Hi, we want our own single-syringe infusion pump for wards and home-care rental. Nurses load a disposable syringe, type a rate and leave it at the bedside, then carry it along by one hand when the patient moves. Plan on 10,000 a year and a build cost under €250, syringe excluded. It should fit 300 x 150 x 160 mm (length, depth, height) when not extended, and weigh under 2 kg.

It must take ISO 7886-2 syringes from 1 to 60 mL: barrels 6.5 to 30 mm across (bores 4.7 to 26.7), finger flanges 1.5 to 3 mm thick and up to 48 wide, thumb discs 9 to 30 across and 1.5 to 3 thick. Rates go from 0.1 mL/h with a 1 mL syringe, where I want a push at least every two seconds, to 1,000 mL/h with a 60 mL one. It must know which size is loaded. With a 60 mL syringe, a blocked line must raise an alarm at a pressure the nurse sets between 30 and 100 kPa. The plunger must stay put when power fails and must not be sucked in when the pump stands above the patient. A single electrical fault must not let it run on or leave it silent.

Changing a syringe should take under half a minute, with no more than 20 N of finger force on anything. It runs on 100 to 240 V without earth, through a standard C17 cord (connector 33 mm wide, 30 long, 10 mm sleeve) that must not come out with an accidental tug, and for 10 hours on its battery at 5 mL/h. It gets splashed, so IPX3, and wiped with 70% ethanol or dilute bleach every day.

The designer's answer:

## What the syringes ask of the drive

A 26.7 mm bore has 560 mm² of area.

- **Force:** 100 kPa x 560 mm² = 56 N. Stopper friction comes on top, so I design for 100 N at the plunger.
- **Stroke:** 60 mL / 560 mm² = 107 mm.
- **Top speed:** 1,000 mL/h / 560 mm² = 30 mm/min.
- **Smallest move:** a 4.7 mm bore at 0.1 mL/h advances 5.8 mm/h. A push every two seconds means steps under 0.0032 mm.

## Layout and drive options

| Choice | Taken | Alternative, and why it loses |
|---|---|---|
| Syringe | in a V trough above the drive | Beside it: frame 84 + finger flange 48 + sloping panel 38 = 170 mm deep; limit 150 |
| Motor | beside the screw, geared 4:1 | In line: about 45 mm longer, so 311 mm; limit 300 |
| Drive | screw with 1 mm lead | Rack with a 12 mm pinion: 100 N x 6 mm / 4 = 150 N mm at the motor, which runs at 37; it also runs back |
| Nut | half nut that lifts off | Full nut: 107 mm at 300 motor rpm takes 1.4 minutes |
| Pusher | head on a round tube through the end wall | Arm through the top: a slot over 100 mm long to seal |
| Blockage | load cell behind the plunger | Motor current: useful work takes under a fifth of the screw's torque, and friction, which varies, the rest |

## A screw that holds, a nut that lets go

The screw is 8 mm across with a 5.8 mm root. At a friction of 0.2 it needs 100 N x 3.45 mm x 0.25 = 86 N mm, or 22 at the motor. A NEMA 11 stepper gives about 37 while running. Guide friction comes on top: fully out, 100 N acting 58 mm from the screw presses about 96 N on each of two supports 60 mm apart. That adds some 39 N of thrust and brings the motor to 30. At 1.8 degrees a step the head moves 1 / (200 x 4) = 0.00125 mm.

The lead angle is 2.6 degrees, so the thread holds itself. That also saves the battery. Holding current in both windings would take 2 x 0.42² x 9.2 = 3.2 W, which empties a 16.6 Wh pack in about 5 hours. The motor can instead be powered only for each step.

The half nut touches a third of the thread and would climb off an ordinary 30 degree flank: 100 N x tan 30 = 58 N outward. I use a buttress thread with a 5 degree load flank. The push falls to 9 N, against a spring of about 18 N. The 32 degree back flank guides the teeth in and wedges out play.

A 625 bearing in the left frame plate takes the thrust. The screw between bearing and nut is in tension, so it cannot buckle. The head travels 122 mm.

## Pushing off-centre

With a 60 mL syringe the plunger's axis lies 43 mm from the tube's. A 15 mm tube with a 2.5 mm wall sees 4,270 N mm / 266 mm³ = 16 N/mm². Fully out, its bending moves the pad back by about 0.06 mm. Its 10 mm bore takes a 5 mm square release rod and the head's flat cable. Two 6 mm guide rods stop the carriage turning. One runs in a slot, so that their spacing cannot bind it.

## One squeeze frees everything

The lever turns the square rod 21 degrees, which swings the half nut off the screw. A crank on the same rod lifts a slider by 10 mm. Its racks turn two cogs and swing the plunger holders open. On release, springs close nut and holders. The holders' 12 degree faces wedge the thumb disc onto the pad, to keep suction from drawing the plunger in. One optical sensor checks the crank and another the slider before the pump may start.

## Holding and measuring any barrel

In a trough with 30 degree slopes, the barrel's top rises 25 mm between 6.5 and 30 mm barrels. The clamp lifts 32 mm, which leaves room to turn it aside and park it on a rib. Its rod moves a slide potentiometer, which reads the size. A sprung clip presses the finger flange against the case.

## Keeping splashes out

The case seam has a moulded gasket: 2.4 mm high over its bead, in a 2 mm gap, squeezed 17%. O-rings seal tube, bush, clamp rod, lever, holder pins and head seam. The keypad film laps over the window's edge. The parts that slide or turn through a wall are round, which suits stock rings; the flange clip's stem has a flat seal and the force pad a rubber boot.

## Materials and processes

At 10,000 a year moulds pay. The cost aim rules out a ball screw and milled metal frame plates: a moulded plate brings its sleeves, lugs and channels in one shot.

| Pieces | Material | Process and what it asks |
|---|---|---|
| Cases, battery cover | PC-ABS V0 | injection moulding; 2.5 mm walls, draft, slides for end-wall holes |
| Handle, clamp, flange clip, lever, crank, holders, cogs | PA6-GF30 | injection moulding; cored thick parts |
| Head shells, slider, force pad | PBT-GF30 | injection moulding; ribs carry the force to the tube |
| Frame plates | PPS-GF40 | injection moulding; bearing seat bored |
| Carriage, its cover, wheel, size follower | acetal | injection moulding; tube socket bored |
| Half nut, pinion | PA6 | injection moulding; nut teeth on a slide |
| Tube bush | acetal | turned |
| Lead screw, guide rods; release rod | stainless 303 | turned; sawn from square bar |
| Drive tube | stainless 316 | turned from tube, cable slot milled |
| Clamp rod, clip stem, holder pins | stainless 316 | cold headed, passivated |
| Cord bail; bail posts; springs | stainless 304, the clamp spring zinc-plated steel | bent wire; cold headed; coiled |
| Gasket; feet, pad boot | silicone; EPDM | compression moulded |
| Flat seals; battery pad; window, name plate | EPDM; foam; PC | die-cut |
| Keypad; key circuit | PET | formed and routed; die-cut and printed |

I buy the motor, bearing, load cell, sensors, display, potted class II supply, C18 inlet, 7.2 V 2.3 Ah NiMH pack, speaker, rings and screws. The board is to carry a second controller, with its own reserve and beeper, that alone can enable the motor.

## Order of assembly

1. Build the carriage with nut and spring, then the drive between its plates.
2. Fit handle, keypad, display, bush and clamp to the upper case; screw in the drive and add the flange clip.
3. Build the head on its tube, leading the flat cable through before the release rod. Pass the tube through the bush and screw it to the carriage.
4. Fit board, supply, speaker and inlet to the lower case. Close it on the gasket with four screws from below, then add the pack.
5. Calibrate size, force, travel and sensors.

## Check against the brief

- **Size:** met; 266 x 136 x 139 mm, head in and clamp fully up; limit 300 x 150 x 160.
- **Mass:** met; about 0.6 kg bought, 0.3 steel rods and tube, 0.8 the rest: 1.7 kg, limit 2.
- **Barrels:** met; the clamp reaches down to 5.6 mm, where 6.5 is asked, and clears 30 mm by 5.7.
- **Finger flanges:** to be tested. The gap at the clip's flat face runs from 0.7 to 4 mm, but a thin flange that stands out little from its barrel reaches only the lead-in, where the gap is up to 2.6 mm wider; if it sits loose, the 5 mm high lead-in must be shortened. A 48 mm width fits with its wings level; upright, they need 24 mm below the barrel's axis, and the clip's stem leaves 24 - 2 = 22.
- **Thumb discs:** to be tested. The sloped faces suit 1.5 to about 2.85 mm; a 3 mm disc sits on the steeper lead-in. On the smallest barrel a 9 mm disc lies so low that only its upper half bears on the pad. Before release the 12 degree face must run about 1 mm further out, and the pad 4 mm lower.
- **Slow rate:** to be tested; the motor steps every 0.8 s, but friction in seals and stopper may hold the plunger back for some steps.
- **1,000 mL/h:** speed met at 119 motor rpm; torque to be measured, as 30 of about 37 N mm rests on estimated friction.
- **Size sensing:** to be tested, after calibration.
- **Alarm at 30 to 100 kPa:** to be tested; 17 to 56 N plus friction. On a 1 mL syringe 100 kPa gives only 1.7 N, so stopper friction blurs the reading there.
- **Plunger stays put without power:** met; the thread holds at any friction above tan 2.6° = 0.05, and greased nylon on steel has about 0.1.
- **No siphoning:** to be tested with the disc extremes.
- **Single fault:** not shown; the second controller isn't in the model yet. Its circuit must be designed and analysed fault by fault, then tested.
- **Change in half a minute:** to be tested.
- **Finger force under 20 N:** to be tested; I estimate 15 N at the lever and 14.5 N at the clamp.
- **Mains, 100 to 240 V, no earth:** met by the supply and inlet bought.
- **Cord retention:** to be tested; a wire bail snaps over the sleeve.
- **10 hours on battery:** to be tested; the pack allows 1.7 W on average.
- **IPX3 and wiping:** to be tested.
- **One-hand carrying:** to be tested; the handle is meant for 67 N, four times the weight.
- **Cost:** not costed; parts, moulds and assembly must be priced against €250 before release. The moulded half nut and frame, plain screw and slide potentiometer serve it.

Trade-offs I accept: the nylon half nut swells with moisture, so its hubs need 0.4 mm of play and a ball plunger to steady it. The flange sensor must be calibrated in every pump.

design.py (build123d, millimetres) builds the pieces and their assembly, and ends with product, the parts list, where each made piece names the folder of its shop programs. Its other words: bodies: what moves as one, the first standing still; joins: how the copies of a body hold; joints: a tree, each at 0 in the pose drawn; after: joints that move first; holds_by: the pair that keeps a setting, or hand, or load; loose: taken away before the rest moves; stops: copies that meet at the end of a range; couples: gears, screws, belts and cables; followers: pushed along until they touch; springs: their two ends; cables: drawn only; order: each copy with the way it comes from, and how far; show: about six seconds of the product at work; slack: loose by nature, but captive; pushed: stays until it is moved on; in_place: wound, tied or threaded where it sits; yearly: how many are made in a year; spec: the ratings, loads, sizes and flows of such a product. Part 1 of 3:

FILE: design.py
from functools import cache
from math import acos, asin, atan2, cos, degrees, hypot, pi, radians, sin, sqrt, tan

from build123d import *


# Case: x along the syringe, y to the back, z up
HALF_W, HALF_D, SEAM_Z, FLOOR_Z = 110, 68, 21, 2
WALL, END_DRAFT, DRAFT, EDGE_R = 2.5, 2, 1, 2
V_Y, V_Z, V_SLOPE = -12, 82.5, 30  # the trough for the barrel
RIDGE_Z, DECK_Z, DECK_Y, BACK_SLOPE, SHOULDER_R = 93, 89, 20, 10, 22
RIDGE_Y = V_Y - (RIDGE_Z - V_Z) / tan(radians(V_SLOPE))
TOWER_X, TOWER_Y, TOWER_Z, TOWER_R, RIM_R, RIM_H = 71, 4, 117.5, 40, 13, 2.5
WAVE = [(-70, 21.5), (-42, 16.5), (4, 29), (70, 20)]  # the seam, seen from the end
BASE_INSET, BAND, LIP, GASKET_T, GASKET_GAP = 4, 2.5, 4, 2.4, 2
LUGS = [(-104, -1), (-104, 1), (-96, 1), (-86, -1), (-76, 1)]  # tubing holders: x, side of the line
LINE_D, LUG_Z = 2.6, 93.5
FOOT_R, FOOT_H = 19, 9
NOTCHES = [(0.5, 61, 3), (-53.5, 35, 8)]  # in the rear bottom edge: x, width, height
CASE_SCREWS, CASE_JOINT_Z, WELL_D = [(-95, -36), (95, -36), (-20, 57.5), (55, 57.5)], 63, 11.4
PILOT, CLEAR, BOSS_D = 2.4, 3.4, 6.5  # for 2.9 thread-forming screws
SEAL_T, SEAL_GAP = 1, 0.8  # flat seals, free and squeezed
COVE, ROOT_R = WALL / 2, 0.8  # inside corners between walls, and at the roots of bosses

# Front panel: x, t up the slope from its middle, n outward from its chord
FACE_R = 180
CHORD = Vector(0, RIDGE_Y + HALF_D, RIDGE_Z - SEAM_Z)
FACE = Plane(Vector(0, -HALF_D, SEAM_Z) + CHORD / 2, (1, 0, 0), Vector(1, 0, 0).cross(CHORD))
FACE_AXIS = -sqrt(FACE_R**2 - CHORD.length**2 / 4)
FILM_T, OVERLAY_T, EMBOSS, PLATE_T, WINDOW_T = 0.25, 0.2, 0.6, 0.5, 1
RECESS, WINDOW_SEAT = FILM_T + OVERLAY_T, WINDOW_T + OVERLAY_T
PAD_HALF, PAD_TAPER, PAD_LOW, PAD_TOP = 102.5, 2.5, -34.5, 31.5
WINDOW_AT, WINDOW, WINDOW_LAP = (-8.5, -2.5), (130, 37), 2
TOP_ROW, LOW_ROW, LEFT_COLUMN = 22.5, -27.5, -87.5
ROUND_KEYS = [(LEFT_COLUMN, TOP_ROW), (LEFT_COLUMN, -26)]
SOFT_KEYS = [(WINDOW_AT[0] + 31.2 * (i - 1.5), LOW_ROW) for i in range(4)] + [(63.5, LOW_ROW)]
BOLUS_KEY, START_KEY, STOP_KEY = [(-12 + 20 * i, TOP_ROW) for i in range(3)]
DIGIT_KEYS = [(67 + 13.7 * i, LOW_ROW + 12.3 * j) for j in range(4) for i in range(3) if i or j]
KEYS = [START_KEY, BOLUS_KEY, STOP_KEY, *ROUND_KEYS, *SOFT_KEYS, *DIGIT_KEYS]
LAMPS = [(-90.5, 11), (-84, 11), (-84, -9.5), (-84, -16), *[(x, TOP_ROW) for x in (-65, -51, -44, -37, 47.5)]]
LAMP_D = 3.6
TAIL_AT, TAIL_SLOT, TAIL_W, TAIL_NOTCH, TAIL_ROOT = (WINDOW_AT[0], -28), (16, 7), 15, 18, -29.5  # the key circuit's tail, 14 tracks at 1 mm pitch
TAIL_BENDS = [(80, 1, 11), (28, 4, 22), (-180, 5.6, 8)]  # angle, radius and the run after it
LCD_FRONT, LCD_T, LCD_HOLES, LCD_PILOT = -0.5, 6, (152, 32), 7

# Handle, in a frame that lies on the sloping deck
HANDLE_Y, HANDLE_W, HANDLE_END, HANDLE_T, HANDLE_SEAT = 30, 22, 92, 5, 25.5
HANDLE_TOP = [(-107, 0), (-103.5, 12), (-91.5, 20.5), (-73, 25.3), (-50, 27.3), (0, 28), (40, 27.3), (HANDLE_END + 1, HANDLE_SEAT)]
HANDLE_UNDER = [(-92, 0), (-87.5, 12), (-78, 18.5), (-59, 22), (0, 23), (40, 22.3), (TOWER_X - 2, HANDLE_SEAT - HANDLE_T)]
HANDLE_SCREWS = [(-99.5, 0), (81, HANDLE_SEAT - HANDLE_T)]  # x, height of the seat
HANDLE = Pos(0, HANDLE_Y, DECK_Z - (HANDLE_Y - DECK_Y) * tan(radians(BACK_SLOPE))) * Rot(-BACK_SLOPE, 0, 0)

# Syringe, 60 mL to ISO 7886-2
BARREL_D, BORE_D, BARREL_L, FLANGE_X, FLANGE_T = 29.3, 26.7, 133.5, 108, 2
THUMB_D, THUMB_T, RIB_R, RIB_T = 29.5, 2.2, 13, 1.6
AXIS_Z = V_Z + BARREL_D / 2 / cos(radians(V_SLOPE))

# Drive: u to the back and v up from the tube's axis, w along it
TUBE_Y, TUBE_Z, TUBE_D, TUBE_WALL = 18, 69, 15, 2.5
HEAD_X, HEAD_IN, HEAD_OUT = 136, -16, 106
SCREW_AT, SCREW_D, JOURNAL = (0, -19), 8, 5
LEAD, ROOT_D, ROOT_FLAT, LOAD_FLANK, BACK_FLANK = 1, 5.8, 0.1, 5, 32  # a buttress thread: the steep flank drives, the other guides the half nut in and wedges out the play
SHOULDER_D, SHOULDER_L = 7.2, 1.5  # the screw's collar behind the bearing
GUIDES, GUIDE_D, SLEEVE_D = [(-32, -8), (18, 3)], 6, 11
MODULE, PINION_TEETH, WHEEL_TEETH, PINION_W, GEAR_X = 0.6, 18, 72, 6.6, -101
MOTOR_AT = (SCREW_AT[0] + MODULE * (PINION_TEETH + WHEEL_TEETH) / 2 + 0.15, SCREW_AT[1])
MOTOR_S, MOTOR_L, MOTOR_HOLES, MOTOR_BOSS, SHAFT_L, SHAFT_ROUND, SHAFT_FLAT = 28, 51, 23, 22, 20, 5, 4.5  # NEMA 11
LEFT_X, RIGHT_X, PLATE, SOCKET = -85, 78, 3, 6  # inner faces of the two frame plates
BEARING_D, BEARING_W = 16, 5  # 625
KEEPERS = [(SCREW_AT[0], SCREW_AT[1] + s * 11.2) for s in (-1, 1)]  # screws over the bearing's rim
TURN_SENSOR_AT, SENSOR_D, SENSOR_L = (-14, -19), 5, 6
LEFT_EARS, RIGHT_EARS, EAR_T = [(-95.5, -17), (-95.5, 55)], [(86.5, -24), (68, 52)], 3  # x, y of the frame's screws
NUT_L, NUT_R, NUT_W, POCKET_L, CARRIAGE_L, NUT_SPRING = 12, 8.2, 0.03, 12.4, 29.4, 22
NUT_MID, PRELOAD_AT = NUT_W + NUT_L / 2, (-1.8, -11.3)  # a ball plunger keeps the half nut against the cover, where the thrust puts it
CARRIAGE_X = RIGHT_X - HEAD_OUT - CARRIAGE_L
COVER_SCREWS = [(-17, 2.5), (8, -9.5), (-25, -28.5), (4.5, -28.5)]
LOCK_ANGLE, LOCK_W, WIRE_ANGLE, WIRE_W, WIRE_D = -140, (19.5, 25.5), 160, 24, 5  # the tube's two screws, and the open slot for the head's flat cable
FLEX_AT = (-10, -33)  # the eye under the carriage from which that cable rolls out
WIPER_U, WIPER_V, WIPER_W = -8, 8.5, 17
SQUARE, HUB_D, SQUEEZE = 5, 10, 21  # release rod, its hubs, the lever's swing
NUT_HUB = HUB_D - 0.2  # the half nut's nylon hubs have room to swell
TUBE_X, TUBE_IN, SOCKET_D = CARRIAGE_X + POCKET_L + PLATE, 8.5, TUBE_D + 0.06
TUBE_L = HEAD_X + TUBE_IN - TUBE_X
BUSH_X, BUSH_D, BUSH_L, BUSH_CLIP = 108.6, 20, 10, 3.9
LEAD_IN, TUBE_LEAD, BUSH_LEAD, GLAND_LEAD = 20, 2, 1, 0.6  # for the O-rings: its angle, and its length on the tube's inner end, in the bush's hole and at the small seals

# Head
HEAD_AT, HEAD_A, HEAD_B, HEAD_TILT = (-21, 18.5), 43, 30.5, 130
HEAD_SEAM, HEAD_T, HEAD_WALL, GRIP_H, COLLAR_D, COLLAR_H = 18, 25, 2.2, 11, 21, 6
LEVER_IN, SEAM_SEAL, HUB_RECESS, GLAND = HEAD_T - HEAD_WALL - 1.5, (0.95, 0.8), 0.5, (2.4, 1.9)  # O-ring seats: the seam's inset and depth (1 mm cord), a shaft's extra diameter and depth (1.5 mm cord)
PAD_AT, PAD_L, PAD_W, PAD_PROUD, BOOT_T = (V_Y - TUBE_Y, AXIS_Z - TUBE_Z), 28, 14, 1.3, 0.8
PAD_V = PAD_AT[1] - 1.5
PAD_FEET, PAD_PEG, PAD_DIAMOND = [(PAD_AT[0], PAD_V + s * 9) for s in (-1, 1)], 2.5, (3.6, 2)
PIVOT_SPAN, PIVOT_V, PIN_D, HOLDER_L, HOLDER_R, HOLDER_WAIST, HOLDER_W = 19.5, 28.5, 3, 17, 3.7, 3, -6.5
HOLDER_FACE, HOLDER_WEDGE, PIN_END = -PAD_PROUD - THUMB_T - 0.1, 12, 2.6
PIVOTS = [(PAD_AT[0] + s * PIVOT_SPAN, PIVOT_V) for s in (-1, 1)]
DISC_AT = (PIVOT_SPAN, PAD_AT[1] - PIVOT_V)
HOLDER_SHUT, HOLDER_NOW = -33, degrees(atan2(DISC_AT[1], DISC_AT[0]) + asin(THUMB_D / 2 / hypot(*DISC_AT)))
RACK_MODULE, COG_TEETH, LINK_W, LINK_T = 0.5, 17, 10, 4
COG_R = RACK_MODULE * COG_TEETH / 2
SLIDER_UP = COG_R * radians(HOLDER_NOW - HOLDER_SHUT)
POST, STEM_W, SPRING_V, CELL_W, CELL_T = 8, 14, 5, 6, 2
HEAD_SENSORS, SENSOR_W = [(-25, -5.5), (-19.5, 32)], LINK_W + LINK_T + 0.6  # one sees the crank when the half nut is home, one the slider when the holders stand on a plunger
CRANK_TIP, CRANK_R, LOBE_ARM, LOBE_ANGLE = (-28, -3.2), 3, 17, 135
SLIDER_OPEN = -CRANK_TIP[0] * sin(radians(SQUEEZE)) + CRANK_TIP[1] * cos(radians(SQUEEZE)) + CRANK_R
STOP_AT = Vector(LOBE_ARM, -CRANK_R - BOSS_D / 2).rotate(Axis.Z, LOBE_ANGLE - SQUEEZE)
HEAD_SCREWS = [(-17, -11.5), (-42, 46.5), (STOP_AT.X, STOP_AT.Y)]
GRIP_PATH = [(-1.5, 38), (6, 24), (10.5, 6), (7.5, -7), (-1, -10.5), (-10, -4.5), (-17, 2), (-27, 5)]
LEVER_TIP, LEVER_BOW = (-33, 50), (-15, 27)

# Barrel clamp and flange clip
CLAMP_AT, CLAMP_W, KNOB_R, CLAMP_H, ROD_D = (88.5, 6), 12, 9, 14.5, 4
CLAMP_Z = AXIS_Z + BARREL_D / 2 + 0.5  # underside of the hub
CLAMP_DOWN, CLAMP_TRAVEL, CLAMP_SWING = DECK_Z - CLAMP_Z, 32, 90
CLAMP_UP = CLAMP_DOWN + CLAMP_TRAVEL
KEY_W, KEY_R, KEY_Z, PARK_SEAT = 2.4, 4.75, DECK_Z + CLAMP_TRAVEL - 0.5, 1  # a rib in the tower keeps the clamp square; turned aside, the clamp sits on it, higher than on any barrel
GUIDE_Z, SPRING_Z, FOLLOWER_Z, FOLLOWER_H = 74, 73.2, 43.5, 6  # the rod's upper guide and the spring's two seats
FOLLOWER_Y, FOLLOWER_X = (-4, 6), 4  # its sides about the rod; they run in a channel, the rod's lower guide
ROD_GLAND = (6.4, 2)  # O-ring 4 x 1.5
POT_Y, POT_Z, POT_PIN_Z = -3.5, 44.5, FOLLOWER_Z + 6  # a slide potentiometer
POT_TRAVEL, POT_L, POT_W, POT_H, POT_HOLES = 45, 73, 9, 7, 65
POT_LEVER_W, POT_LEVER_T, POT_LEVER_H, POT_PINS, POT_PIN_L = 4, 1.2, 15, [(-28.5, 0), (25, 0), (29, 0)], 3.5
ROD_SEAT = CLAMP_Z + CLAMP_H - 2 - (FOLLOWER_Z - FOLLOWER_H)
ROD_L = ROD_SEAT + 3
CLIP_Z, CLIP_T, CLIP_PEG, PEG_D, STEM_L, STEM_SEAT, CLIP_SPRING = 75.5, 3.4, -11.5, 3.2, 29, 16.2, 8.65
CLIP_NOTCH, CLIP_RAMP = V_Z + 0.8 - CLIP_Z, (5, 2.6)  # the V, and the height and depth of the lead-in along it
CLIP_X, CLIP_OPEN, PIN_HEAD, CLIP_GROOVE, PIN_LEAD = FLANGE_X + FLANGE_T, 2, (6.5, 1.2), (3.2, 0.65), 1.2
STEM_X = CLIP_X + CLIP_T - PIN_HEAD[1]
CLIP_SEAT, CLIP_SEAL_X = STEM_X - STEM_SEAT + 0.8, 107.3  # the washer under the clip's spring, and the seal behind the clip

# Lower case: what it carries
BAY_AT, BAY, BAY_SCREWS, PACK_AT, PACK_L = (-34, 21), (97, 52, 16), 107, (-39, 21), 86
BOARD_AT, BOARD, BOARD_HOLES = (-31.5, -34, 11), (113, 46, 1.6), (104, 37)
SUPPLY_AT, SUPPLY_HOLES, SPEAKER_AT = (50, 13, 11), (33, 63), (50, -42)
INLET_Y, INLET_Z, INLET_HOLES, INLET_T, INLET_BODY = 32, 17, 40, 3, (27.1, 19.6)  # IEC 60320 C18
INLET = Plane((HALF_W - BASE_INSET + (INLET_Z - FLOOR_Z) * tan(radians(END_DRAFT)), INLET_Y, INLET_Z), (0, 1, 0), (cos(radians(END_DRAFT)), 0, -sin(radians(END_DRAFT)))).location
BAIL_D, BAIL_L, BAIL_R, BAIL_LEAN, POST_D, POST_H, POST_EYE, POST_STUD = 1.5, 30, 2, 10.5, 7, 4.5, 2.2, 11
BAIL_SPAN, BAIL_BOW, KINK = INLET_HOLES + POST_D + 2 * BAIL_R + 1, 35, (10, 13, 9)  # goes behind a C17 connector 33 wide and 30 long; the kink (throat, width, depth) snaps over its 10 mm sleeve
PLUGS = {"supply": (51.5, 7), "battery": (51.5, -6), "speaker": (43, -18.5), "keypad": (23, -9), "display": (-16, -18.5), "motor": (38, 18.5),
         "size": (19, 18.5), "flange": (7, 18.5), "head": (-15, 16.5), "position": (-28, 18.5), "turn": (-40, 18.5)}  # on the board
FLEX_Y, FLEX_X, FLEX_R = TUBE_Y + FLEX_AT[0], (-80, -12), 6.3  # the trough on the battery bay in which the head's cable rolls

ON, UNDER = (Align.CENTER, Align.CENTER, Align.MIN), (Align.CENTER, Align.CENTER, Align.MAX)


def along(x, at=(0, 0)):
    """The drive's frame at x, moved to (u, v)."""
    return Plane.YZ.location * Pos(TUBE_Y + at[0], TUBE_Z + at[1], x)


def grid(at, pitch):
    return [(at[0] + i * pitch[0] / 2, at[1] + j * pitch[1] / 2) for i in (-1, 1) for j in (-1, 1)]


def post(at, d, z0, z1, taper=DRAFT):
    """A round boss or cored hole, d across at z0, that narrows by its draft toward z1."""
    base, high = Plane((*at, z0), z_dir=(0, 0, z1 - z0)), abs(z1 - z0)
    return Solid.make_cone(d / 2, d / 2 - high * tan(radians(taper)), high, base) if taper else Solid.make_cylinder(d / 2, high, base)


def groove(d, z0, z1):
    return post((0, 0), d + 3, z0, z1, 0) - post((0, 0), d, z0, z1, 0)


def lead_in(at, d, z, long):
    """The cone at the mouth of a bore d across that takes an O-ring; the bore runs from z the way of long."""
    return post(at, d + 2 * abs(long) * tan(radians(LEAD_IN)), z, z + long, LEAD_IN)


def slab(sketch, z0, z1, taper=DRAFT):
    """The sketch at z0, drawn to z1 with draft."""
    base = Plane((0, 0, z0), z_dir=(0, 0, z1 - z0))
    with BuildPart() as part:
        extrude(sketch.moved(Pos(0, 0, z0)), abs(z1 - z0), dir=base.z_dir)
        if taper:
            draft(part.faces().filter_by(Plane.XY, reverse=True), base, taper)
    return part.part


def block(at, size, z0, z1, r=0.5, taper=DRAFT):
    with BuildSketch() as plan:
        with Locations(at):
            RectangleRounded(*size, r) if r else Rectangle(*size)
    return slab(plan.sketch, z0, z1, taper)


def outline(points, r=0, grow=0):
    with BuildSketch() as plan:
        Polygon(*points, align=None)
        if r:
            fillet(plan.vertices(), r)
        if grow:
            offset(amount=grow)
    return plan.sketch


def gear(module, teeth):
    """Involute teeth of 20 degrees, thinned by 0.08 module for backlash; one tooth points along x."""
    pitch = module * teeth / 2
    base, root, tip = pitch * cos(radians(20)), pitch - 1.25 * module, pitch + module
    involute = lambda r: tan(acos(min(base / r, 1))) - acos(min(base / r, 1))
    half = lambda r: (pi / 2 - 0.08) / teeth + involute(pitch) - involute(r)
    radii = [max(base, root), pitch, tip]
    with BuildSketch() as wheel:
        with BuildLine():
            for k in range(teeth):
                at = lambda r, side, k=k: Vector(r, 0).rotate(Axis.Z, degrees(2 * pi * k / teeth + side * half(r)))
                for side in (-1, 1):
                    ThreePointArc(*[at(r, side) for r in radii])
                    if base > root:
                        Line(at(root, side), at(base, side))
                Line(at(tip, -1), at(tip, 1))
                Line(at(root, 1), at(root, -1, k + 1))
        make_face()
    return wheel.sketch


def roots(part, places, d, levels):
    """The edges between two levels on which round bosses, about d across, stand on a wall."""
    on = lambda edge, at: all(-0.1 < hypot(p.X - at[0], p.Y - at[1]) - d / 2 < 0.4 and levels[0] < p.Z < levels[1] for p in edge.positions([0, 0.5, 1]))
    return [edge for edge in part.edges().filter_by(GeomType.LINE, reverse=True) if any(on(edge, at) for at in places)]


def d_shaft(d, flat, z0, z1):
    with BuildPart() as shaft:
        add(post((0, 0), d, z0, z1, 0))
        split(bisect_by=Plane.XZ.offset(d / 2 - flat), keep=Keep.TOP)
    return shaft.part


# ---------------------------------------------------------------- case


def below_seam(rise=0):
    with BuildPart() as below:
        with BuildSketch(Plane.YZ):
            with BuildLine():
                wave = [(y, z + rise) for y, z in WAVE]
                dip = ThreePointArc(*wave[:3])
                TangentArc(wave[2], wave[3], tangent=dip % 1)
                Polyline(wave[3], (100, wave[3][1]), (100, -30), (-100, -30), (-100, wave[0][1]), wave[0])
            make_face()
        extrude(amount=150, both=True)
    return below.part


def back_at(z):
    return HALF_D - (z - SEAM_Z) * tan(radians(DRAFT))


def shoulder(y, z):
    """Where the slope that falls from (y, z) meets the back wall."""
    fall, lean = tan(radians(BACK_SLOPE)), tan(radians(DRAFT))
    run = (back_at(z) - y) / (1 - fall * lean)
    return y + run, z - run * fall


def corner(sketch, at):
    return sketch.vertices().sort_by_distance((*at, 0))[0]


@cache
def upper_form(inset):
    """The upper case as a solid, or the room in it."""
    low, deck_front = 5, V_Y + (DECK_Z - V_Z) / tan(radians(V_SLOPE))
    axis = FACE.from_local_coords((0, 0, FACE_AXIS))
    nose = (axis.Y - sqrt(FACE_R**2 - (low - axis.Z) ** 2), low)
    with BuildSketch() as body:
        with BuildLine():
            RadiusArc(nose, (RIDGE_Y, RIDGE_Z), FACE_R)
            Polyline((RIDGE_Y, RIDGE_Z), (V_Y, V_Z), (deck_front, DECK_Z), (DECK_Y, DECK_Z), shoulder(DECK_Y, DECK_Z), (back_at(low), low), nose)
        make_face()
        for at, r in (((RIDGE_Y, RIDGE_Z), max(3.5, inset + COVE + 0.25)), ((V_Y, V_Z), 2.5), ((deck_front, DECK_Z), 8), ((DECK_Y, DECK_Z), 8), (shoulder(DECK_Y, DECK_Z), SHOULDER_R)):
            fillet(corner(body, at), r)
        if inset:
            offset(amount=-inset)
    with BuildSketch() as tower:
        Polygon((TOWER_Y - 0.6, 40), (back_at(40), 40), shoulder(TOWER_Y, TOWER_Z), (TOWER_Y + 0.8, TOWER_Z), align=None)
        fillet(corner(tower, shoulder(TOWER_Y, TOWER_Z)), TOWER_R)
        fillet(corner(tower, (TOWER_Y, TOWER_Z)), 5)
        if inset:
            offset(amount=-inset)
    lean = radians(END_DRAFT)
    flank = Plane((TOWER_X + inset, 0, TOWER_Z), z_dir=(cos(lean), 0, -sin(lean)))
    with BuildPart() as raised:
        extrude(Plane.YZ * tower.sketch, 120, dir=(1, 0, 0))
        split(bisect_by=flank)
        fillet(raised.faces().sort_by(Axis.X)[0].edges().filter_by(lambda e: e.center().Z > 41 + inset), 4 - inset)
    with BuildPart() as form:
        extrude(Plane.YZ * body.sketch, 120, both=True)
        add(raised.part)
        for side in (-1, 1):
            split(bisect_by=Plane((side * (HALF_W - inset), 0, SEAM_Z), z_dir=(-side * cos(lean), 0, -sin(lean))))
        ends = form.faces().sort_by(Axis.X)
        fillet([e for e in ends[0].edges() + ends[-1].edges() if e.center().Z > low + inset + 1], max(EDGE_R - inset, COVE))
        if not inset:  # the tower's foot
            fillet(form.edges().filter_by(lambda e: (e.center() - (TOWER_X + 15, TOWER_Y, DECK_Z)).length < 5), COVE)
    return form.part


def panel(sketch, high, low):
    """What lies behind the sketch between two heights over the panel's curved face."""
    with BuildPart() as skin:
        with Locations(Location((0, 0, FACE_AXIS), (0, 90, 0))):
            Cylinder(FACE_R + high, 2 * HALF_W)
            Cylinder(FACE_R + low, 2 * HALF_W, mode=Mode.SUBTRACT)
        add(slab(sketch, -15, 15, 0), mode=Mode.INTERSECT)
    return skin.part


def on_panel(at, high):
    """A place on the curved face, square to it."""
    return FACE.location * Pos(at[0], 0, FACE_AXIS) * Rot(-degrees(asin(at[1] / (FACE_R + high))), 0, 0) * Pos(0, 0, FACE_R + high)


def pad_edge(t):
    return PAD_HALF - PAD_TAPER * (t - PAD_LOW) / (PAD_TOP - PAD_LOW)


def keypad_outline(grow=0):
    with BuildSketch() as plan:
        with BuildLine():
            Polyline((30, PAD_TOP), (-pad_edge(PAD_TOP), PAD_TOP), (-PAD_HALF, PAD_LOW), (PAD_HALF, PAD_LOW), (pad_edge(18), 18))
            fall = TangentArc((30, PAD_TOP), (59, 26.5), tangent=(1, 0))
            TangentArc(fall @ 1, (pad_edge(18), 18), tangent=fall % 1)
        make_face()
        fillet(plan.vertices().filter_by(lambda v: abs(v.X) > 90), 1.5)
        if grow:
            offset(amount=grow)
    return plan.sketch


def name_outline(grow=0):
    with BuildSketch() as plan:
        with BuildLine():
            Polyline((pad_edge(21), 21), (pad_edge(PAD_TOP), PAD_TOP), (53, PAD_TOP))
            ThreePointArc((53, PAD_TOP), (78, 23.5), (pad_edge(21), 21))
        make_face()
        fillet(plan.vertices(), 1)
        if grow:
            offset(amount=grow)
    return plan.sketch


def window_outline(grow=0):
    with BuildSketch() as plan:
        with Locations(WINDOW_AT):
            RectangleRounded(WINDOW[0] + 2 * grow, WINDOW[1] + 2 * grow, 1.5 + grow)
    return plan.sketch


def clamp_well(grow):
    """The slot in the tower in which the clamp goes down."""
    with BuildSketch() as plan:
        SlotCenterToCenter(12, CLAMP_W + 0.8 + 2 * grow, rotation=90)
    return slab(plan.sketch, DECK_Z - grow, TOWER_Z + 5, -DRAFT).moved(Pos(CLAMP_AT[0], CLAMP_AT[1] - 6))


def tower_rim():
    """The lip round the back of that slot."""
    top = TOWER_Z + RIM_H
    with BuildPart() as rim:
        add(post(CLAMP_AT, 2 * RIM_R, top, TOWER_Z - 4, -DRAFT))
        add(post(CLAMP_AT, 2 * RIM_R - 3, top, TOWER_Z - 4), mode=Mode.SUBTRACT)
        split(bisect_by=Plane((*CLAMP_AT, TOWER_Z - 4), z_dir=(0, 1, -0.2)))
        split(bisect_by=Plane((0, TOWER_Y, top), z_dir=(0, -tan(radians(BACK_SLOPE)), -1)))
    return rim.part


def bush_pad():
    """Inside the right-hand wall: a square seat for the bush's circlip, which runs out into the leaning wall."""
    with BuildPart() as pad:
        with BuildSketch(Plane.YZ.offset(HALF_W)):
            with Locations((TUBE_Y, TUBE_Z)):
                Circle(BUSH_D / 2 + 2)
                Trapezoid(BUSH_D + 5.4, 40, 90 - 0.7, rotation=180, align=(Align.CENTER, Align.MAX))
        extrude(amount=-10)
        split(bisect_by=Plane((BUSH_X - BUSH_CLIP + 0.12, 0, TUBE_Z), z_dir=(1, 0, tan(radians(0.55)))))
    return pad.part


def handle_seat(grow):
    with BuildSketch() as plan:
        with Locations((HANDLE_END - 20, HANDLE_Y + (HANDLE_SEAT - HANDLE_T / 2) * sin(radians(BACK_SLOPE)))):
            SlotOverall(40.6 + 2 * grow, HANDLE_W + 0.4 + 2 * grow)
    with BuildPart() as seat:
        add(slab(plan.sketch, TOWER_Z - 16, TOWER_Z + 5, -DRAFT))
        split(bisect_by=Plane(HANDLE).offset(HANDLE_SEAT - HANDLE_T - grow))
    return seat.part


@cache
def upper_room():
    with BuildPart() as room:
        add(upper_form(WALL))
        add(clamp_well(WALL), mode=Mode.SUBTRACT)
        fillet(room.edges(Select.NEW), COVE)
        add(handle_seat(WALL), mode=Mode.SUBTRACT)
        fillet(room.edges(Select.NEW).sort_by(SortBy.LENGTH)[-1], COVE)
    return room.part


def handle_holes():
    return [post((p.X, p.Y), BOSS_D + 0.9, p.Z + 2, p.Z - WALL - 2, 0) for p in ((HANDLE * Pos(x, 0, z - WALL / 2)).position for x, z in HANDLE_SCREWS)]


CLIP_AT = (PAD_AT[0], CLIP_Z - TUBE_Z)
CLIP_HOLES = [(CLIP_AT, ROD_D), ((CLIP_AT[0], CLIP_AT[1] + CLIP_PEG), PEG_D)]


def clip_seal_shape(grow, thick):
    with BuildSketch() as plan:
        with Locations((CLIP_AT[0], CLIP_AT[1] + CLIP_PEG / 2)):
            SlotCenterToCenter(-CLIP_PEG, 8 + 2 * grow, rotation=90)
    return slab(plan.sketch, 0, thick, 0)


def end_holes():
    """Through the right-hand wall: tube bush, clip stem and clip peg, with the seats of the bush and the clip's seal."""
    holes = [post(at, d, 3, -7, 0).moved(along(HALF_W)) for at, d in [((0, 0), BUSH_D + 0.1), *[(at, d + 0.25) for at, d in CLIP_HOLES]]]
    mouth = lead_in((0, 0), BUSH_D + 0.1, 0, -BUSH_LEAD) + post((0, 0), BUSH_D + 2.6, 0, 5, 0)
    return holes + [mouth.moved(along(BUSH_X)), clip_seal_shape(0.2, 5).moved(along(CLIP_SEAL_X))]


def make_clip_seal():
    return clip_seal_shape(0, SEAL_T) - [post(at, d - 0.12, 0, SEAL_T, 0) for at, d in CLIP_HOLES]  # a greased wiper


def panel_cuts():
    """Recesses for keypad, name plate and window, their upper edges drawn out along the mould's pull; openings for the display and the keypad's tail."""
    with BuildSketch() as through:
        add(window_outline())
        with Locations(TAIL_AT):
            RectangleRounded(*TAIL_SLOT, 0.5)
    cuts, upright = [panel(through.sketch, 1, -WALL - 0.3)], FACE.location.inverse().orientation
    for plan, grow, depth in ((keypad_outline, 0, RECESS), (name_outline, 0, RECESS), (window_outline, WINDOW_LAP, WINDOW_SEAT)):
        floor = panel(plan(grow + 0.15), 1, -depth + 0.02).faces().filter_by(lambda f: f.normal_at().Z < -0.9)[0]
        cuts += [panel(plan(grow + 0.25), 1, -depth), Solid.extrude(floor, Vector(0, -0.1, 4).rotate(Axis.X, upright.X))]
    return [cut.moved(FACE.location) for cut in cuts]


def tail_notch(grow, top):
    """Where the tail leaves the key circuit's lower edge."""
    with BuildSketch() as plan:
        with Locations((TAIL_AT[0], top)):
            Rectangle(TAIL_NOTCH + 2 * grow, top - PAD_LOW + 0.5, align=(Align.CENTER, Align.MAX))
    return plan.sketch


def display_pilots():
    return [post(at, PILOT, LCD_FRONT - LCD_T, LCD_FRONT - LCD_T + LCD_PILOT, 0).moved(FACE.location) for at in grid(WINDOW_AT, LCD_HOLES)]


@cache
def make_upper_case(drilled=True):
    hanging = [(at, CASE_JOINT_Z) for at in CASE_SCREWS] + [(at, TUBE_Z) for at in LEFT_EARS + RIGHT_EARS]
    with BuildPart() as inside:  # bosses and ribs
        add([post(at, BOSS_D, z, RIDGE_Z, -0.6) for at, z in hanging])
        add([post(CLAMP_AT, ROD_D + 5.6, GUIDE_Z, DECK_Z, -0.6), bush_pad()])
        add(block((CLIP_SEAT + CLIP_OPEN + 5, V_Y), (10, 1.8), CLIP_Z + 3.4, V_Z, taper=-0.6))  # stop for the flange clip
        for at in grid(WINDOW_AT, LCD_HOLES):
            seat = FACE.from_local_coords((*at, LCD_FRONT - LCD_T))
            add(block((seat.X, seat.Y - 8), (5.4, 20), seat.Z - 5, RIDGE_Z, taper=-0.6) - block(at, (20, 60), LCD_FRONT - LCD_T, -30, taper=0).moved(FACE.location))
        add(upper_form(WALL / 2), mode=Mode.INTERSECT)
    with BuildPart() as case:
        add([upper_form(0), tower_rim(), post((0, 0), BUSH_FLANGE[0] + 0.6, 0, -1.5, 0).moved(along(BUSH_X))])
        add([block((x, V_Y + side * (LINE_D / 2 + 3.5)), (4, 7), LUG_Z, V_Z - 1, 1.8, -DRAFT) for x, side in LUGS])
        add([upper_room(), below_seam(), clamp_well(0) & block(CLAMP_AT, (30, 60), DECK_Z, 130, taper=0), handle_seat(0)], mode=Mode.SUBTRACT)
        add([inside.part, block((CLAMP_AT[0], CLAMP_AT[1] + KEY_R + 1.75), (KEY_W, 3.5), KEY_Z, DECK_Z - 0.5, taper=-0.55)])
        fillet(roots(case, [at for at, _ in hanging], BOSS_D, (TUBE_Z + 1, RIDGE_Z)), ROOT_R)
        add([post(at, PILOT + 0.1, z, RIDGE_Z, 0.55) & upper_form(WALL) for at, z in hanging], mode=Mode.SUBTRACT)
        add([post(CLAMP_AT, ROD_GLAND[0], GUIDE_Z, GUIDE_Z + ROD_GLAND[1], 0), lead_in(CLAMP_AT, ROD_GLAND[0], GUIDE_Z, GLAND_LEAD)], mode=Mode.SUBTRACT)
        add([post(CLAMP_AT, ROD_D + 0.18, DECK_Z + 1, GUIDE_Z, -0.55), *handle_holes(), *end_holes(), *panel_cuts()], mode=Mode.SUBTRACT)
        add(FACE.location * panel(tail_notch(-0.1, TAIL_AT[1] - TAIL_SLOT[1] / 2 - 0.1), -OVERLAY_T, -1))  # a land on which the overlay seals below the tail
        if drilled:
            add(display_pilots(), mode=Mode.SUBTRACT)
    return case.part


def base_form(inset, low):
    """The lower case's walls, from the height low up."""
    spread = 2 * ((low - FLOOR_Z) * tan(radians(END_DRAFT)) - BASE_INSET - inset)
    return block((0, 0), (2 * HALF_W + spread, 2 * HALF_D + spread), low, 45, 4 - inset + (low - FLOOR_Z) * tan(radians(END_DRAFT)), -END_DRAFT)


def corner_balls(grow=0):
    """The hollows for the feet."""
    r = (FOOT_R**2 + (FOOT_H - FLOOR_Z) ** 2) / (2 * (FOOT_H - FLOOR_Z))
    return [Solid.make_sphere(r + grow).moved(Pos(*at, FOOT_H - r) * Rot(0, 90, 0)) for at in grid((0, 0), (2 * (HALF_W - BASE_INSET), 2 * (HALF_D - BASE_INSET)))]


def underside_cuts(grow):
    """Battery bay, the rebate for its cover, and the notches at the back."""
    wide = lambda size: (size[0] + 2 * grow, size[1] + 2 * grow)
    bay = block(BAY_AT, wide(BAY), FLOOR_Z - 1, FLOOR_Z + WALL + BAY[2] + grow, 2 + grow)
    cuts = [bay.fillet(COVE + grow, bay.edges().group_by(Axis.Z)[-1]), block(BAY_AT, wide((BAY_SCREWS + 9.6, BAY[1] + 5.6)), FLOOR_Z - 1, FLOOR_Z + WALL + grow, 3 + grow)]
    return cuts + [block((x, HALF_D), wide((w, 20)), FLOOR_Z - 1, FLOOR_Z + h + grow, 1 + grow) for x, w, h in NOTCHES]


@cache
def lower_room():
    with BuildPart() as room:
        add(base_form(WALL, FLOOR_Z + WALL))
        fillet(room.edges().group_by(Axis.Z)[0], COVE)
        for cut in corner_balls(WALL) + underside_cuts(WALL):
            add(cut, mode=Mode.SUBTRACT)
    return room.part


def inlet_holes():
    holes = [block((0, 0), (27.5, 20.2), 3, -WALL - 1, 2, 0), *[post((s * INLET_HOLES / 2, 0), CLEAR, 3, -WALL - 1, 0) for s in (-1, 1)]]
    return [hole.moved(Plane.YZ.location * Pos(INLET_Y, INLET_Z, INLET.position.X)) for hole in holes]


BAY_BOSSES = [(BAY_AT[0] + s * BAY_SCREWS / 2, BAY_AT[1]) for s in (-1, 1)]
JACK_AT, JACK, BAY_TOP = (BAY_AT[0] + 44, BAY_AT[1] - 17), (5.5, 10), FLOOR_Z + WALL + BAY[2]
SEATS = grid(BOARD_AT, BOARD_HOLES) + grid(SUPPLY_AT, SUPPLY_HOLES)


@cache
def make_lower_case():
    floor = FLOOR_Z + WALL
    with BuildPart() as case:
        add(base_form(0, FLOOR_Z) & below_seam(-GASKET_GAP - 1))
        add((block((0, 0), (2 * HALF_W - 1, 2 * HALF_D - 0.4), 5, 45, EDGE_R, -0.6) & below_seam(-GASKET_GAP)) - below_seam(-GASKET_GAP - BAND))
        add((upper_form(WALL + 0.2) & below_seam(LIP)) - below_seam(-GASKET_GAP - 0.5))
        add(lower_room(), mode=Mode.SUBTRACT)
        add([post(at, WELL_D, floor - 0.5, CASE_JOINT_Z, 0.7) for at in CASE_SCREWS])
        add([post(at, BOSS_D, floor - 0.5, BOARD_AT[2]) for at in SEATS] + [post(at, BOSS_D, floor, floor + 9) for at in BAY_BOSSES])
        fillet(roots(case, CASE_SCREWS[:2], WELL_D, (FLOOR_Z, floor + 0.1)) + roots(case, SEATS, BOSS_D, (FLOOR_Z, floor + 0.1)), ROOT_R)
        add(post(SPEAKER_AT, 32, floor - 0.5, floor + 3))
        add([post(SPEAKER_AT, 28.4, floor + 1, floor + 3, 0), post(SPEAKER_AT, 24, floor, floor + 1, 0)], mode=Mode.SUBTRACT)
        for cut in corner_balls() + underside_cuts(0):
            add(cut, mode=Mode.SUBTRACT)
        add(block((PACK_AT[0] + PACK_L / 2 + 1.5, PACK_AT[1] + 10), (1.8, 20), BAY_TOP + 1, floor + 5))  # keeps the pack off its plug
        add([block((sum(FLEX_X) / 2, FLEX_Y + s * 4), (FLEX_X[1] - FLEX_X[0], 1.5), BAY_TOP + WALL - 0.5, BAY_TOP + WALL + 4) for s in (-1, 1)])
        add([post(at, 7.8, FLOOR_Z, CASE_JOINT_Z - WALL, 0.7) for at in CASE_SCREWS], mode=Mode.SUBTRACT)
        add([post(at, CLEAR, CASE_JOINT_Z - WALL, CASE_JOINT_Z, 0) for at in CASE_SCREWS], mode=Mode.SUBTRACT)
        add([post(at, PILOT, BOARD_AT[2], FLOOR_Z + 1.6, 0) for at in SEATS] + [post(at, PILOT, floor, floor + 7.5, 0) for at in BAY_BOSSES], mode=Mode.SUBTRACT)
        add([block(JACK_AT, (JACK[0] + 0.3, JACK[1] + 0.3), BAY_TOP, BAY_TOP + WALL, 0.5, 0), *inlet_holes()], mode=Mode.SUBTRACT)
        with Locations((*SPEAKER_AT, FLOOR_Z)):  # sound holes
            add([block((4.6 * k, 0), (3, 23 - 2.6 * k * k), 0, WALL, 1.4, 0) for k in range(-2, 3)], mode=Mode.SUBTRACT)
    return case.part


def make_gasket():
    frame = lambda inset, r: block((0, 0), (2 * (HALF_W - inset), 2 * (HALF_D - inset) + 0.4), 5, 45, r, 0)
    with BuildPart() as gasket:  # a flat band with a sealing bead on it
        add((frame(0.5, EDGE_R) - frame(WALL - 0.2, 0.4)) & below_seam(-0.1))
        add((frame(1.1, EDGE_R - 0.6) - frame(1.9, EDGE_R - 1.4)) & below_seam(GASKET_T - GASKET_GAP))
        add(below_seam(-GASKET_GAP), mode=Mode.SUBTRACT)
    return gasket.part


FOOT_AT = (HALF_W - BASE_INSET, HALF_D - BASE_INSET)


def make_foot():
    with BuildPart() as foot:
        add(base_form(0, 0))
        add(corner_balls()[-1], mode=Mode.INTERSECT)
        add(post(FOOT_AT, 2 * FOOT_R, FLOOR_Z + 10, 0, 0), mode=Mode.INTERSECT)
        fillet(foot.faces().sort_by(Axis.Z)[0].edges(), 0.8)
    return foot.part.transformed(offset=(-FOOT_AT[0], -FOOT_AT[1], 0))


def make_battery_cover():
    with BuildPart() as cover:
        add(block((0, 0), (BAY_SCREWS + 9, BAY[1] + 5), 0, WALL, 2.8))
        with Locations(*[Location((s * BAY_SCREWS / 2, 0, 0), (180, 0, 0)) for s in (-1, 1)]):
            CounterSinkHole(CLEAR / 2, 2.9, counter_sink_angle=90)
    return cover.part


def make_battery_pad():
    return block((0, 0), (60, 30), 0, 2, 3, 0)


def under_arch(points, end):
    with BuildPart() as under:
        with BuildSketch(Plane.XZ):
            with BuildLine():
                Spline(*points)
                Polyline(points[-1], (end, points[-1][1]), (end, -20), (points[0][0], -20), points[0])
            make_face()
        extrude(amount=40, both=True)
    return under.part


def handle_plan(inset):
    half = HANDLE_W / 2 + 0.3 - inset
    with BuildSketch() as plan:
        with BuildLine():
            Polyline((TOWER_X - 5, half), (HANDLE_END - HANDLE_W / 2, half))
            ThreePointArc((HANDLE_END - HANDLE_W / 2, half), (HANDLE_END - HANDLE_W / 2 + half, 0), (HANDLE_END - HANDLE_W / 2, -half))
            Polyline((HANDLE_END - HANDLE_W / 2, -half), (-115, -half), (-115, half), (-88, half))
            ThreePointArc((-88, half), (-11, half + 3), (TOWER_X - 5, half))
        make_face()
    return plan.sketch


def handle_hollow():
    skin = [(HANDLE_TOP[0][0] + WALL, 0), (-101.3, 10.8), *[(x + 0.8, z - WALL) for x, z in HANDLE_TOP[2:]]]
    return slab(handle_plan(3), -1, 32) & under_arch(skin, 100)


@cache
def make_handle():
    with BuildPart() as handle:
        add(slab(handle_plan(0), 0, 32))
        add(under_arch(HANDLE_TOP, 100), mode=Mode.INTERSECT)
        add([under_arch(HANDLE_UNDER, 100), handle_hollow()], mode=Mode.SUBTRACT)
        for (x, z), top in zip(HANDLE_SCREWS, (15, HANDLE_SEAT - 1)):  # spigots through the case
            add(post((x, 0), BOSS_D, z - WALL - SEAL_GAP, top + 3, -0.6) & under_arch([(a + 0.3, b - 0.6) for a, b in HANDLE_TOP], 100))
            add(post((x, 0), PILOT + 0.05, z - WALL - SEAL_GAP, z + (12.5 if z == 0 else 4.4), 0.55), mode=Mode.SUBTRACT)
    return handle.part


def make_handle_seal():
    return ring(BOSS_D - 0.2, 11, SEAL_T)


# ---------------------------------------------------------------- keypad


def key_shapes(inset):
    with BuildSketch() as keys:
        with Locations(*ROUND_KEYS):
            Circle(6.4 - inset)
        with Locations(*SOFT_KEYS):
            Ellipse(8.2 - inset, 4.1 - inset)
        with Locations(*DIGIT_KEYS):
            Ellipse(6.1 - inset, 4.8 - inset, rotation=38)
        with Locations(BOLUS_KEY):
            RectangleRounded(12.5 - 2 * inset, 10.5 - 2 * inset, 1.5)
        with Locations(START_KEY):
            RectangleRounded(11 - 2 * inset, 10.5 - 2 * inset, 1.5)
        with Locations(STOP_KEY):
            RegularPolygon(5.3 - inset, 8, major_radius=False, rotation=22.5)
        with Locations(*LAMPS):  # blisters, left clear by the print
            Circle(LAMP_D / 2 - inset)
    return keys.sketch


@cache
def make_keypad():
    with BuildPart() as keypad:
        add(panel(keypad_outline(), 0, -OVERLAY_T))
        add(panel(key_shapes(0), EMBOSS, -OVERLAY_T / 2))
        add(panel(key_shapes(OVERLAY_T), EMBOSS - OVERLAY_T, -1), mode=Mode.SUBTRACT)
        add(slab(window_outline(), -15, 15, 0), mode=Mode.SUBTRACT)
    return keypad.part


def circuit_outline():
    return keypad_outline() - window_outline(WINDOW_LAP + 0.2) - tail_notch(0, TAIL_ROOT)


def make_key_circuit():
    """Its printed silver tracks lead from the domes and lamps along the tail, in a slack loop, to the board."""
    root = Vector(TAIL_ROOT, sqrt((FACE_R - OVERLAY_T - FILM_T / 2) ** 2 - TAIL_ROOT**2))
    at, way = root + Vector(0, FACE_AXIS), root.normalized().rotate(Axis.Z, 90)
    with BuildSketch() as side:
        with BuildLine():
            run = Line(at - way * 0.5, at)
            for angle, radius, length in TAIL_BENDS:
                bend = JernArc(run @ 1, run % 1, radius, angle)
                run = Line(bend @ 1, bend @ 1 + bend % 1 * length)
        trace(line_width=FILM_T)
    with BuildPart() as circuit:
        add(panel(circuit_outline(), -OVERLAY_T, -RECESS))
        extrude(Plane.YZ.offset(TAIL_AT[0]) * side.sketch, TAIL_W / 2, both=True)
    return circuit.part


def make_window():
    return panel(window_outline(WINDOW_LAP), -OVERLAY_T, -WINDOW_SEAT)


def make_name_plate():
    return panel(name_outline(), PLATE_T - RECESS, -RECESS)


# ---------------------------------------------------------------- drive


def ear(at, plate_x, root):
    """A lug for a screw into the upper case, standing on a frame plate whose inner face is at plate_x."""
    tip = at[0] - plate_x + (4.5 if at[0] > plate_x else -4.5)
    return block((at[1] - TUBE_Y, -EAR_T / 2), (9, EAR_T), root, tip, 0.5, 0.5)


def ear_holes(ears, plate_x):
    return [post(at, CLEAR, TUBE_Z + 1, TUBE_Z - EAR_T - 1, 0).moved(along(plate_x).inverse()) for at in ears]


@cache
def make_motor_plate(machined=True):
    stop = CARRIAGE_X - PLATE + HEAD_IN - LEFT_X
    with BuildPart() as plate:
        add(slab(outline([(-41, 2), (-41, -14), (-6, -35), (43, -35), (43, 2), (22, 10.5), (8, 10.5), (-4, 2)], 3), 0, -PLATE))
        add([post(at, SLEEVE_D, 0, stop) for at in GUIDES] + [post(SCREW_AT, BEARING_D + 5, 0, 4.5)] + [post(at, BOSS_D, 0, 4.5) for at in KEEPERS])
        add([ear(at, LEFT_X, -PLATE) for at in LEFT_EARS])
        add([post(at, GUIDE_D + 0.12, 0, SOCKET, 0) for at in GUIDES] + [post(at, GUIDE_D + 0.8, stop, SOCKET) for at in GUIDES], mode=Mode.SUBTRACT)
        add([post(SCREW_AT, BEARING_D if machined else BEARING_D - 0.6, -PLATE, BEARING_W - PLATE, 0), post(SCREW_AT, BEARING_D - 3, 0, 5, 0)], mode=Mode.SUBTRACT)
        for places, d in ((GUIDES, CLEAR), (KEEPERS, PILOT), (grid(MOTOR_AT, (MOTOR_HOLES,) * 2), 2.9), ([MOTOR_AT], MOTOR_BOSS + 0.15), ([TURN_SENSOR_AT], SENSOR_D + 0.15)):
            add([post(at, d, -PLATE, 5, 0) for at in places], mode=Mode.SUBTRACT)
        if machined:
            add(ear_holes(LEFT_EARS, LEFT_X), mode=Mode.SUBTRACT)
    return plate.part


POT_SCREWS = [(POT_Y - TUBE_Y, POT_Z - TUBE_Z + s * POT_HOLES / 2) for s in (-1, 1)]

@cache
def make_end_plate(drilled=True):
    (u, foot), rod, stop = POT_SCREWS[0], CLAMP_AT[1] - TUBE_Y, FOLLOWER_Z + CLAMP_UP - TUBE_Z
    back = CLAMP_AT[0] - FOLLOWER_X - RIGHT_X
    with BuildPart() as plate:
        add(slab(outline([(-48, 2), (-48, -8), (u - 8, -28), (u - 6, foot - 4.5), (-2.5, foot - 4.5), (0, -28), (10, -28), (40, -6), (40, 2), (18, 12), (-25, 12), (-27, 10.6), (-34, 10.6)], 2), PLATE, 0))
        add([post(at, SLEEVE_D - 0.6, PLATE, SOCKET + PLATE) for at in GUIDES] + [post(SCREW_AT, JOURNAL + 4.5, PLATE, 8), post(CLIP_AT, 8, PLATE, 14)])
        add([ear(RIGHT_EARS[0], RIGHT_X, PLATE), ear(RIGHT_EARS[1], RIGHT_X, 0)])
        for side, high in ((FOLLOWER_Y[0] - 1, back + 4.8), (0, back - 0.15), (FOLLOWER_Y[1] + 1, back + 4.8)):  # the follower's channel
            add(block((rod + side, (foot + stop) / 2 - 0.5), (1.8, stop - foot + 3), high, PLATE, taper=-0.55))
        add(block((rod + 5.6, stop + 2.5), (3.6, 5), PLATE, 13, taper=0.5))  # upper stop of the clamp
        add([post(at, GUIDE_D + 0.12, 0, SOCKET, 0) for at in GUIDES] + [post(CLIP_AT, SENSOR_D + 0.15, 0, PLATE, 0), post(CLIP_AT, ROD_D + 0.25, 14, PLATE, -0.55)], mode=Mode.SUBTRACT)
        for places, d in ((GUIDES, CLEAR), ([SCREW_AT], JOURNAL + 0.2), (POT_SCREWS, CLEAR)):
            add([post(at, d, -PLATE, 15, 0) for at in places], mode=Mode.SUBTRACT)
        add([post((0, 0), TUBE_D + 1, 0, PLATE, 0), block((u, POT_Z - TUBE_Z), (2.2, POT_TRAVEL + 6), 0, PLATE, 0.5, 0)], mode=Mode.SUBTRACT)
        if drilled:
            add(ear_holes(RIGHT_EARS, RIGHT_X), mode=Mode.SUBTRACT)
    return plate.part


GUIDE_L, GUIDE_TAP = RIGHT_X + SOCKET - LEFT_X, 6.5


def make_guide_rod():
    with BuildPart() as rod:
        Cylinder(GUIDE_D / 2, GUIDE_L, align=ON)
        chamfer(rod.edges().filter_by(GeomType.CIRCLE), 0.4)
        for z0, way in ((0, 1), (GUIDE_L, -1)):  # M3
            add([post((0, 0), 3, z0, z0 + way * GUIDE_TAP, 0), post((0, 0), 2.5, z0, z0 + way * (GUIDE_TAP + 2), 0)], mode=Mode.SUBTRACT)
    return rod.part


SCREW_X, WHEEL_CLIP_X, WHEEL_FLAT, WHEEL_HUB = GEAR_X - 2.5, GEAR_X - 0.15, 4.3, 9
SCREW_SHOULDER, SCREW_L, SCREW_FLAT = LEFT_X - PLATE + BEARING_W - SCREW_X, RIGHT_X + 8 - SCREW_X, GEAR_X + WHEEL_HUB + 0.2 - SCREW_X
SCREW_THREAD, THREAD_START = (SCREW_SHOULDER + 5, RIGHT_X - 12 - SCREW_X), (CARRIAGE_X + NUT_MID - SCREW_X) % LEAD
SCREW_GROOVES = [(4, z - 0.75, z) for z in (WHEEL_CLIP_X - SCREW_X, SCREW_SHOULDER - BEARING_W)]  # DIN 6799, for wheel and bearing


def flanks(height, play=0):
    """The back and the load flank of the thread's groove at a height over its root, as (radius, z)."""
    return [(ROOT_D / 2 + height, s * (ROOT_FLAT / 2 - play + height * tan(radians(angle)))) for s, angle in ((-1, BACK_FLANK), (1, LOAD_FLANK))]


THREAD_H = (SCREW_D - ROOT_D) / 2


@cache
def make_lead_screw():
    with BuildPart() as turn:
        with BuildSketch(Plane.XZ):
            Polygon(*flanks(0)[::-1], *flanks(THREAD_H + 0.08), align=None)
        sweep(path=Edge.make_helix(LEAD, LEAD, ROOT_D / 2), is_frenet=True)
    with BuildPart() as threaded:
        add(post((0, 0), SCREW_D, *SCREW_THREAD, 0).rotate(Axis.Z, 45))
        add([turn.part.moved(Pos(0, 0, THREAD_START + k * LEAD)) for k in range(int(SCREW_THREAD[0] / LEAD) - 2, int(SCREW_THREAD[1] / LEAD) + 2)], mode=Mode.SUBTRACT)
    with BuildPart() as screw:
        add([post((0, 0), JOURNAL, 0, SCREW_L, 0), post((0, 0), SHOULDER_D, SCREW_SHOULDER, SCREW_SHOULDER + SHOULDER_L, 0), post((0, 0), ROOT_D - 0.2, SCREW_SHOULDER, SCREW_THREAD[0], 0)])
        chamfer(screw.edges().filter_by(GeomType.CIRCLE).filter_by(lambda e: not 1 < e.center().Z < SCREW_L - 1), 0.4)
        add([*[groove(*sizes) for sizes in SCREW_GROOVES], block((0, WHEEL_FLAT - JOURNAL / 2 + 1), (6, 2), 0, SCREW_FLAT, 0, 0)], mode=Mode.SUBTRACT)
        add(threaded.part)
    return screw.part


def make_wheel():
    with BuildPart() as wheel:
        add(slab(gear(MODULE, WHEEL_TEETH), 1, 6, 0))
        add(post((0, 0), MODULE * WHEEL_TEETH - 6, 6, 3), mode=Mode.SUBTRACT)
        add([post((0, 0), JOURNAL + 4.5, 1, WHEEL_HUB), post((0, 0), JOURNAL + 4.5, 1, 0)])
        with PolarLocations(SCREW_AT[0] - TURN_SENSOR_AT[0], 8):  # counted by the rotation sensor
            Cylinder(2.5, 8, mode=Mode.SUBTRACT)
        add(d_shaft(JOURNAL - 0.08, WHEEL_FLAT - 0.06, 0, WHEEL_HUB), mode=Mode.SUBTRACT)
    return wheel.part


def make_pinion():
    """Trapped on its shaft: the hub meets the end of the flat, and the flange lies behind the wheel."""
    hub = LEFT_X - SHAFT_ROUND - GEAR_X - 0.1
    with BuildPart() as pinion:
        add(slab(gear(MODULE, PINION_TEETH), 0, PINION_W, 0))
        add([post((0, 0), 13.5, PINION_W, PINION_W + 1.5), post((0, 0), 8.5, PINION_W, hub)])
        add(d_shaft(JOURNAL - 0.08, SHAFT_FLAT - 0.06, 0, hub), mode=Mode.SUBTRACT)
    return pinion.part


SPRING_SEAT = -NUT_R - NUT_SPRING
POCKET = [(SPRING_SEAT, -24.5), (-21.5, -24.5), (-21.5, -29), (0.5, -28.5), (1.5, -25.3), (5.5, -24.8), (5.5, -13.5), (4.5, -9.5), (5.5, -6.5), (8.5, -5.5), (8.5, -1), (12, 0), (12, 6.5), (0, 7.5),
          (-6.4, 7), (-6.4, 11.8), (-9.6, 11.8), (-9.6, 6), (-12.5, 5.3), (-14, -0.5), (-19.5, -1), (-21.5, 1), (-26, -1.8), (-26, -10.5), (-27.5, -13.5), (SPRING_SEAT, -13.5)]


def carriage_plan():
    with BuildSketch() as plan:
        add(outline([(SPRING_SEAT - 2.5, -27), (-28, -32), (8, -32), (8, -14), (11.5, -10), (11, -3), (18, -2.5), (18, 8.5), (0, 10.5), (-9, 9), (-20, 5), (-32, -2.5), (SPRING_SEAT - 2.5, -13)], 1.5))
        with Locations(*GUIDES):
            Circle(SLEEVE_D / 2 + 0.2)
    return plan.sketch


def radial(w, angle=LOCK_ANGLE):
    """Pointing out of the tube."""
    return Pos(0, 0, w) * Rot(0, 0, angle) * Rot(0, 90, 0)


def guide_holes(w0, w1):
    """The front one is round; the rear one is a slot, so that the rods' spacing can't bind the carriage."""
    with BuildSketch() as plan:
        with Locations(GUIDES[1]):
            SlotCenterToCenter(0.5, GUIDE_D + 0.2, rotation=degrees(atan2(GUIDES[1][1] - GUIDES[0][1], GUIDES[1][0] - GUIDES[0][0])))
    return [post(GUIDES[0], GUIDE_D + 0.2, w0, w1, 0), slab(plan.sketch, w0, w1, 0)]


def wiper_seat():
    return post((0, 0), 3.92, WIPER_V, 40, 0).moved(Pos(WIPER_U, 0, WIPER_W) * Rot(-90, 0, 0))


def cable_slot(w, angle, toward):
    """Through one wall of the tube or of its socket, from w out to the open end."""
    with BuildSketch() as plan:
        SlotCenterToCenter(30, WIRE_D)
    return slab(plan.sketch, 3, 12, 0).moved(radial(w + 15 * toward, angle))
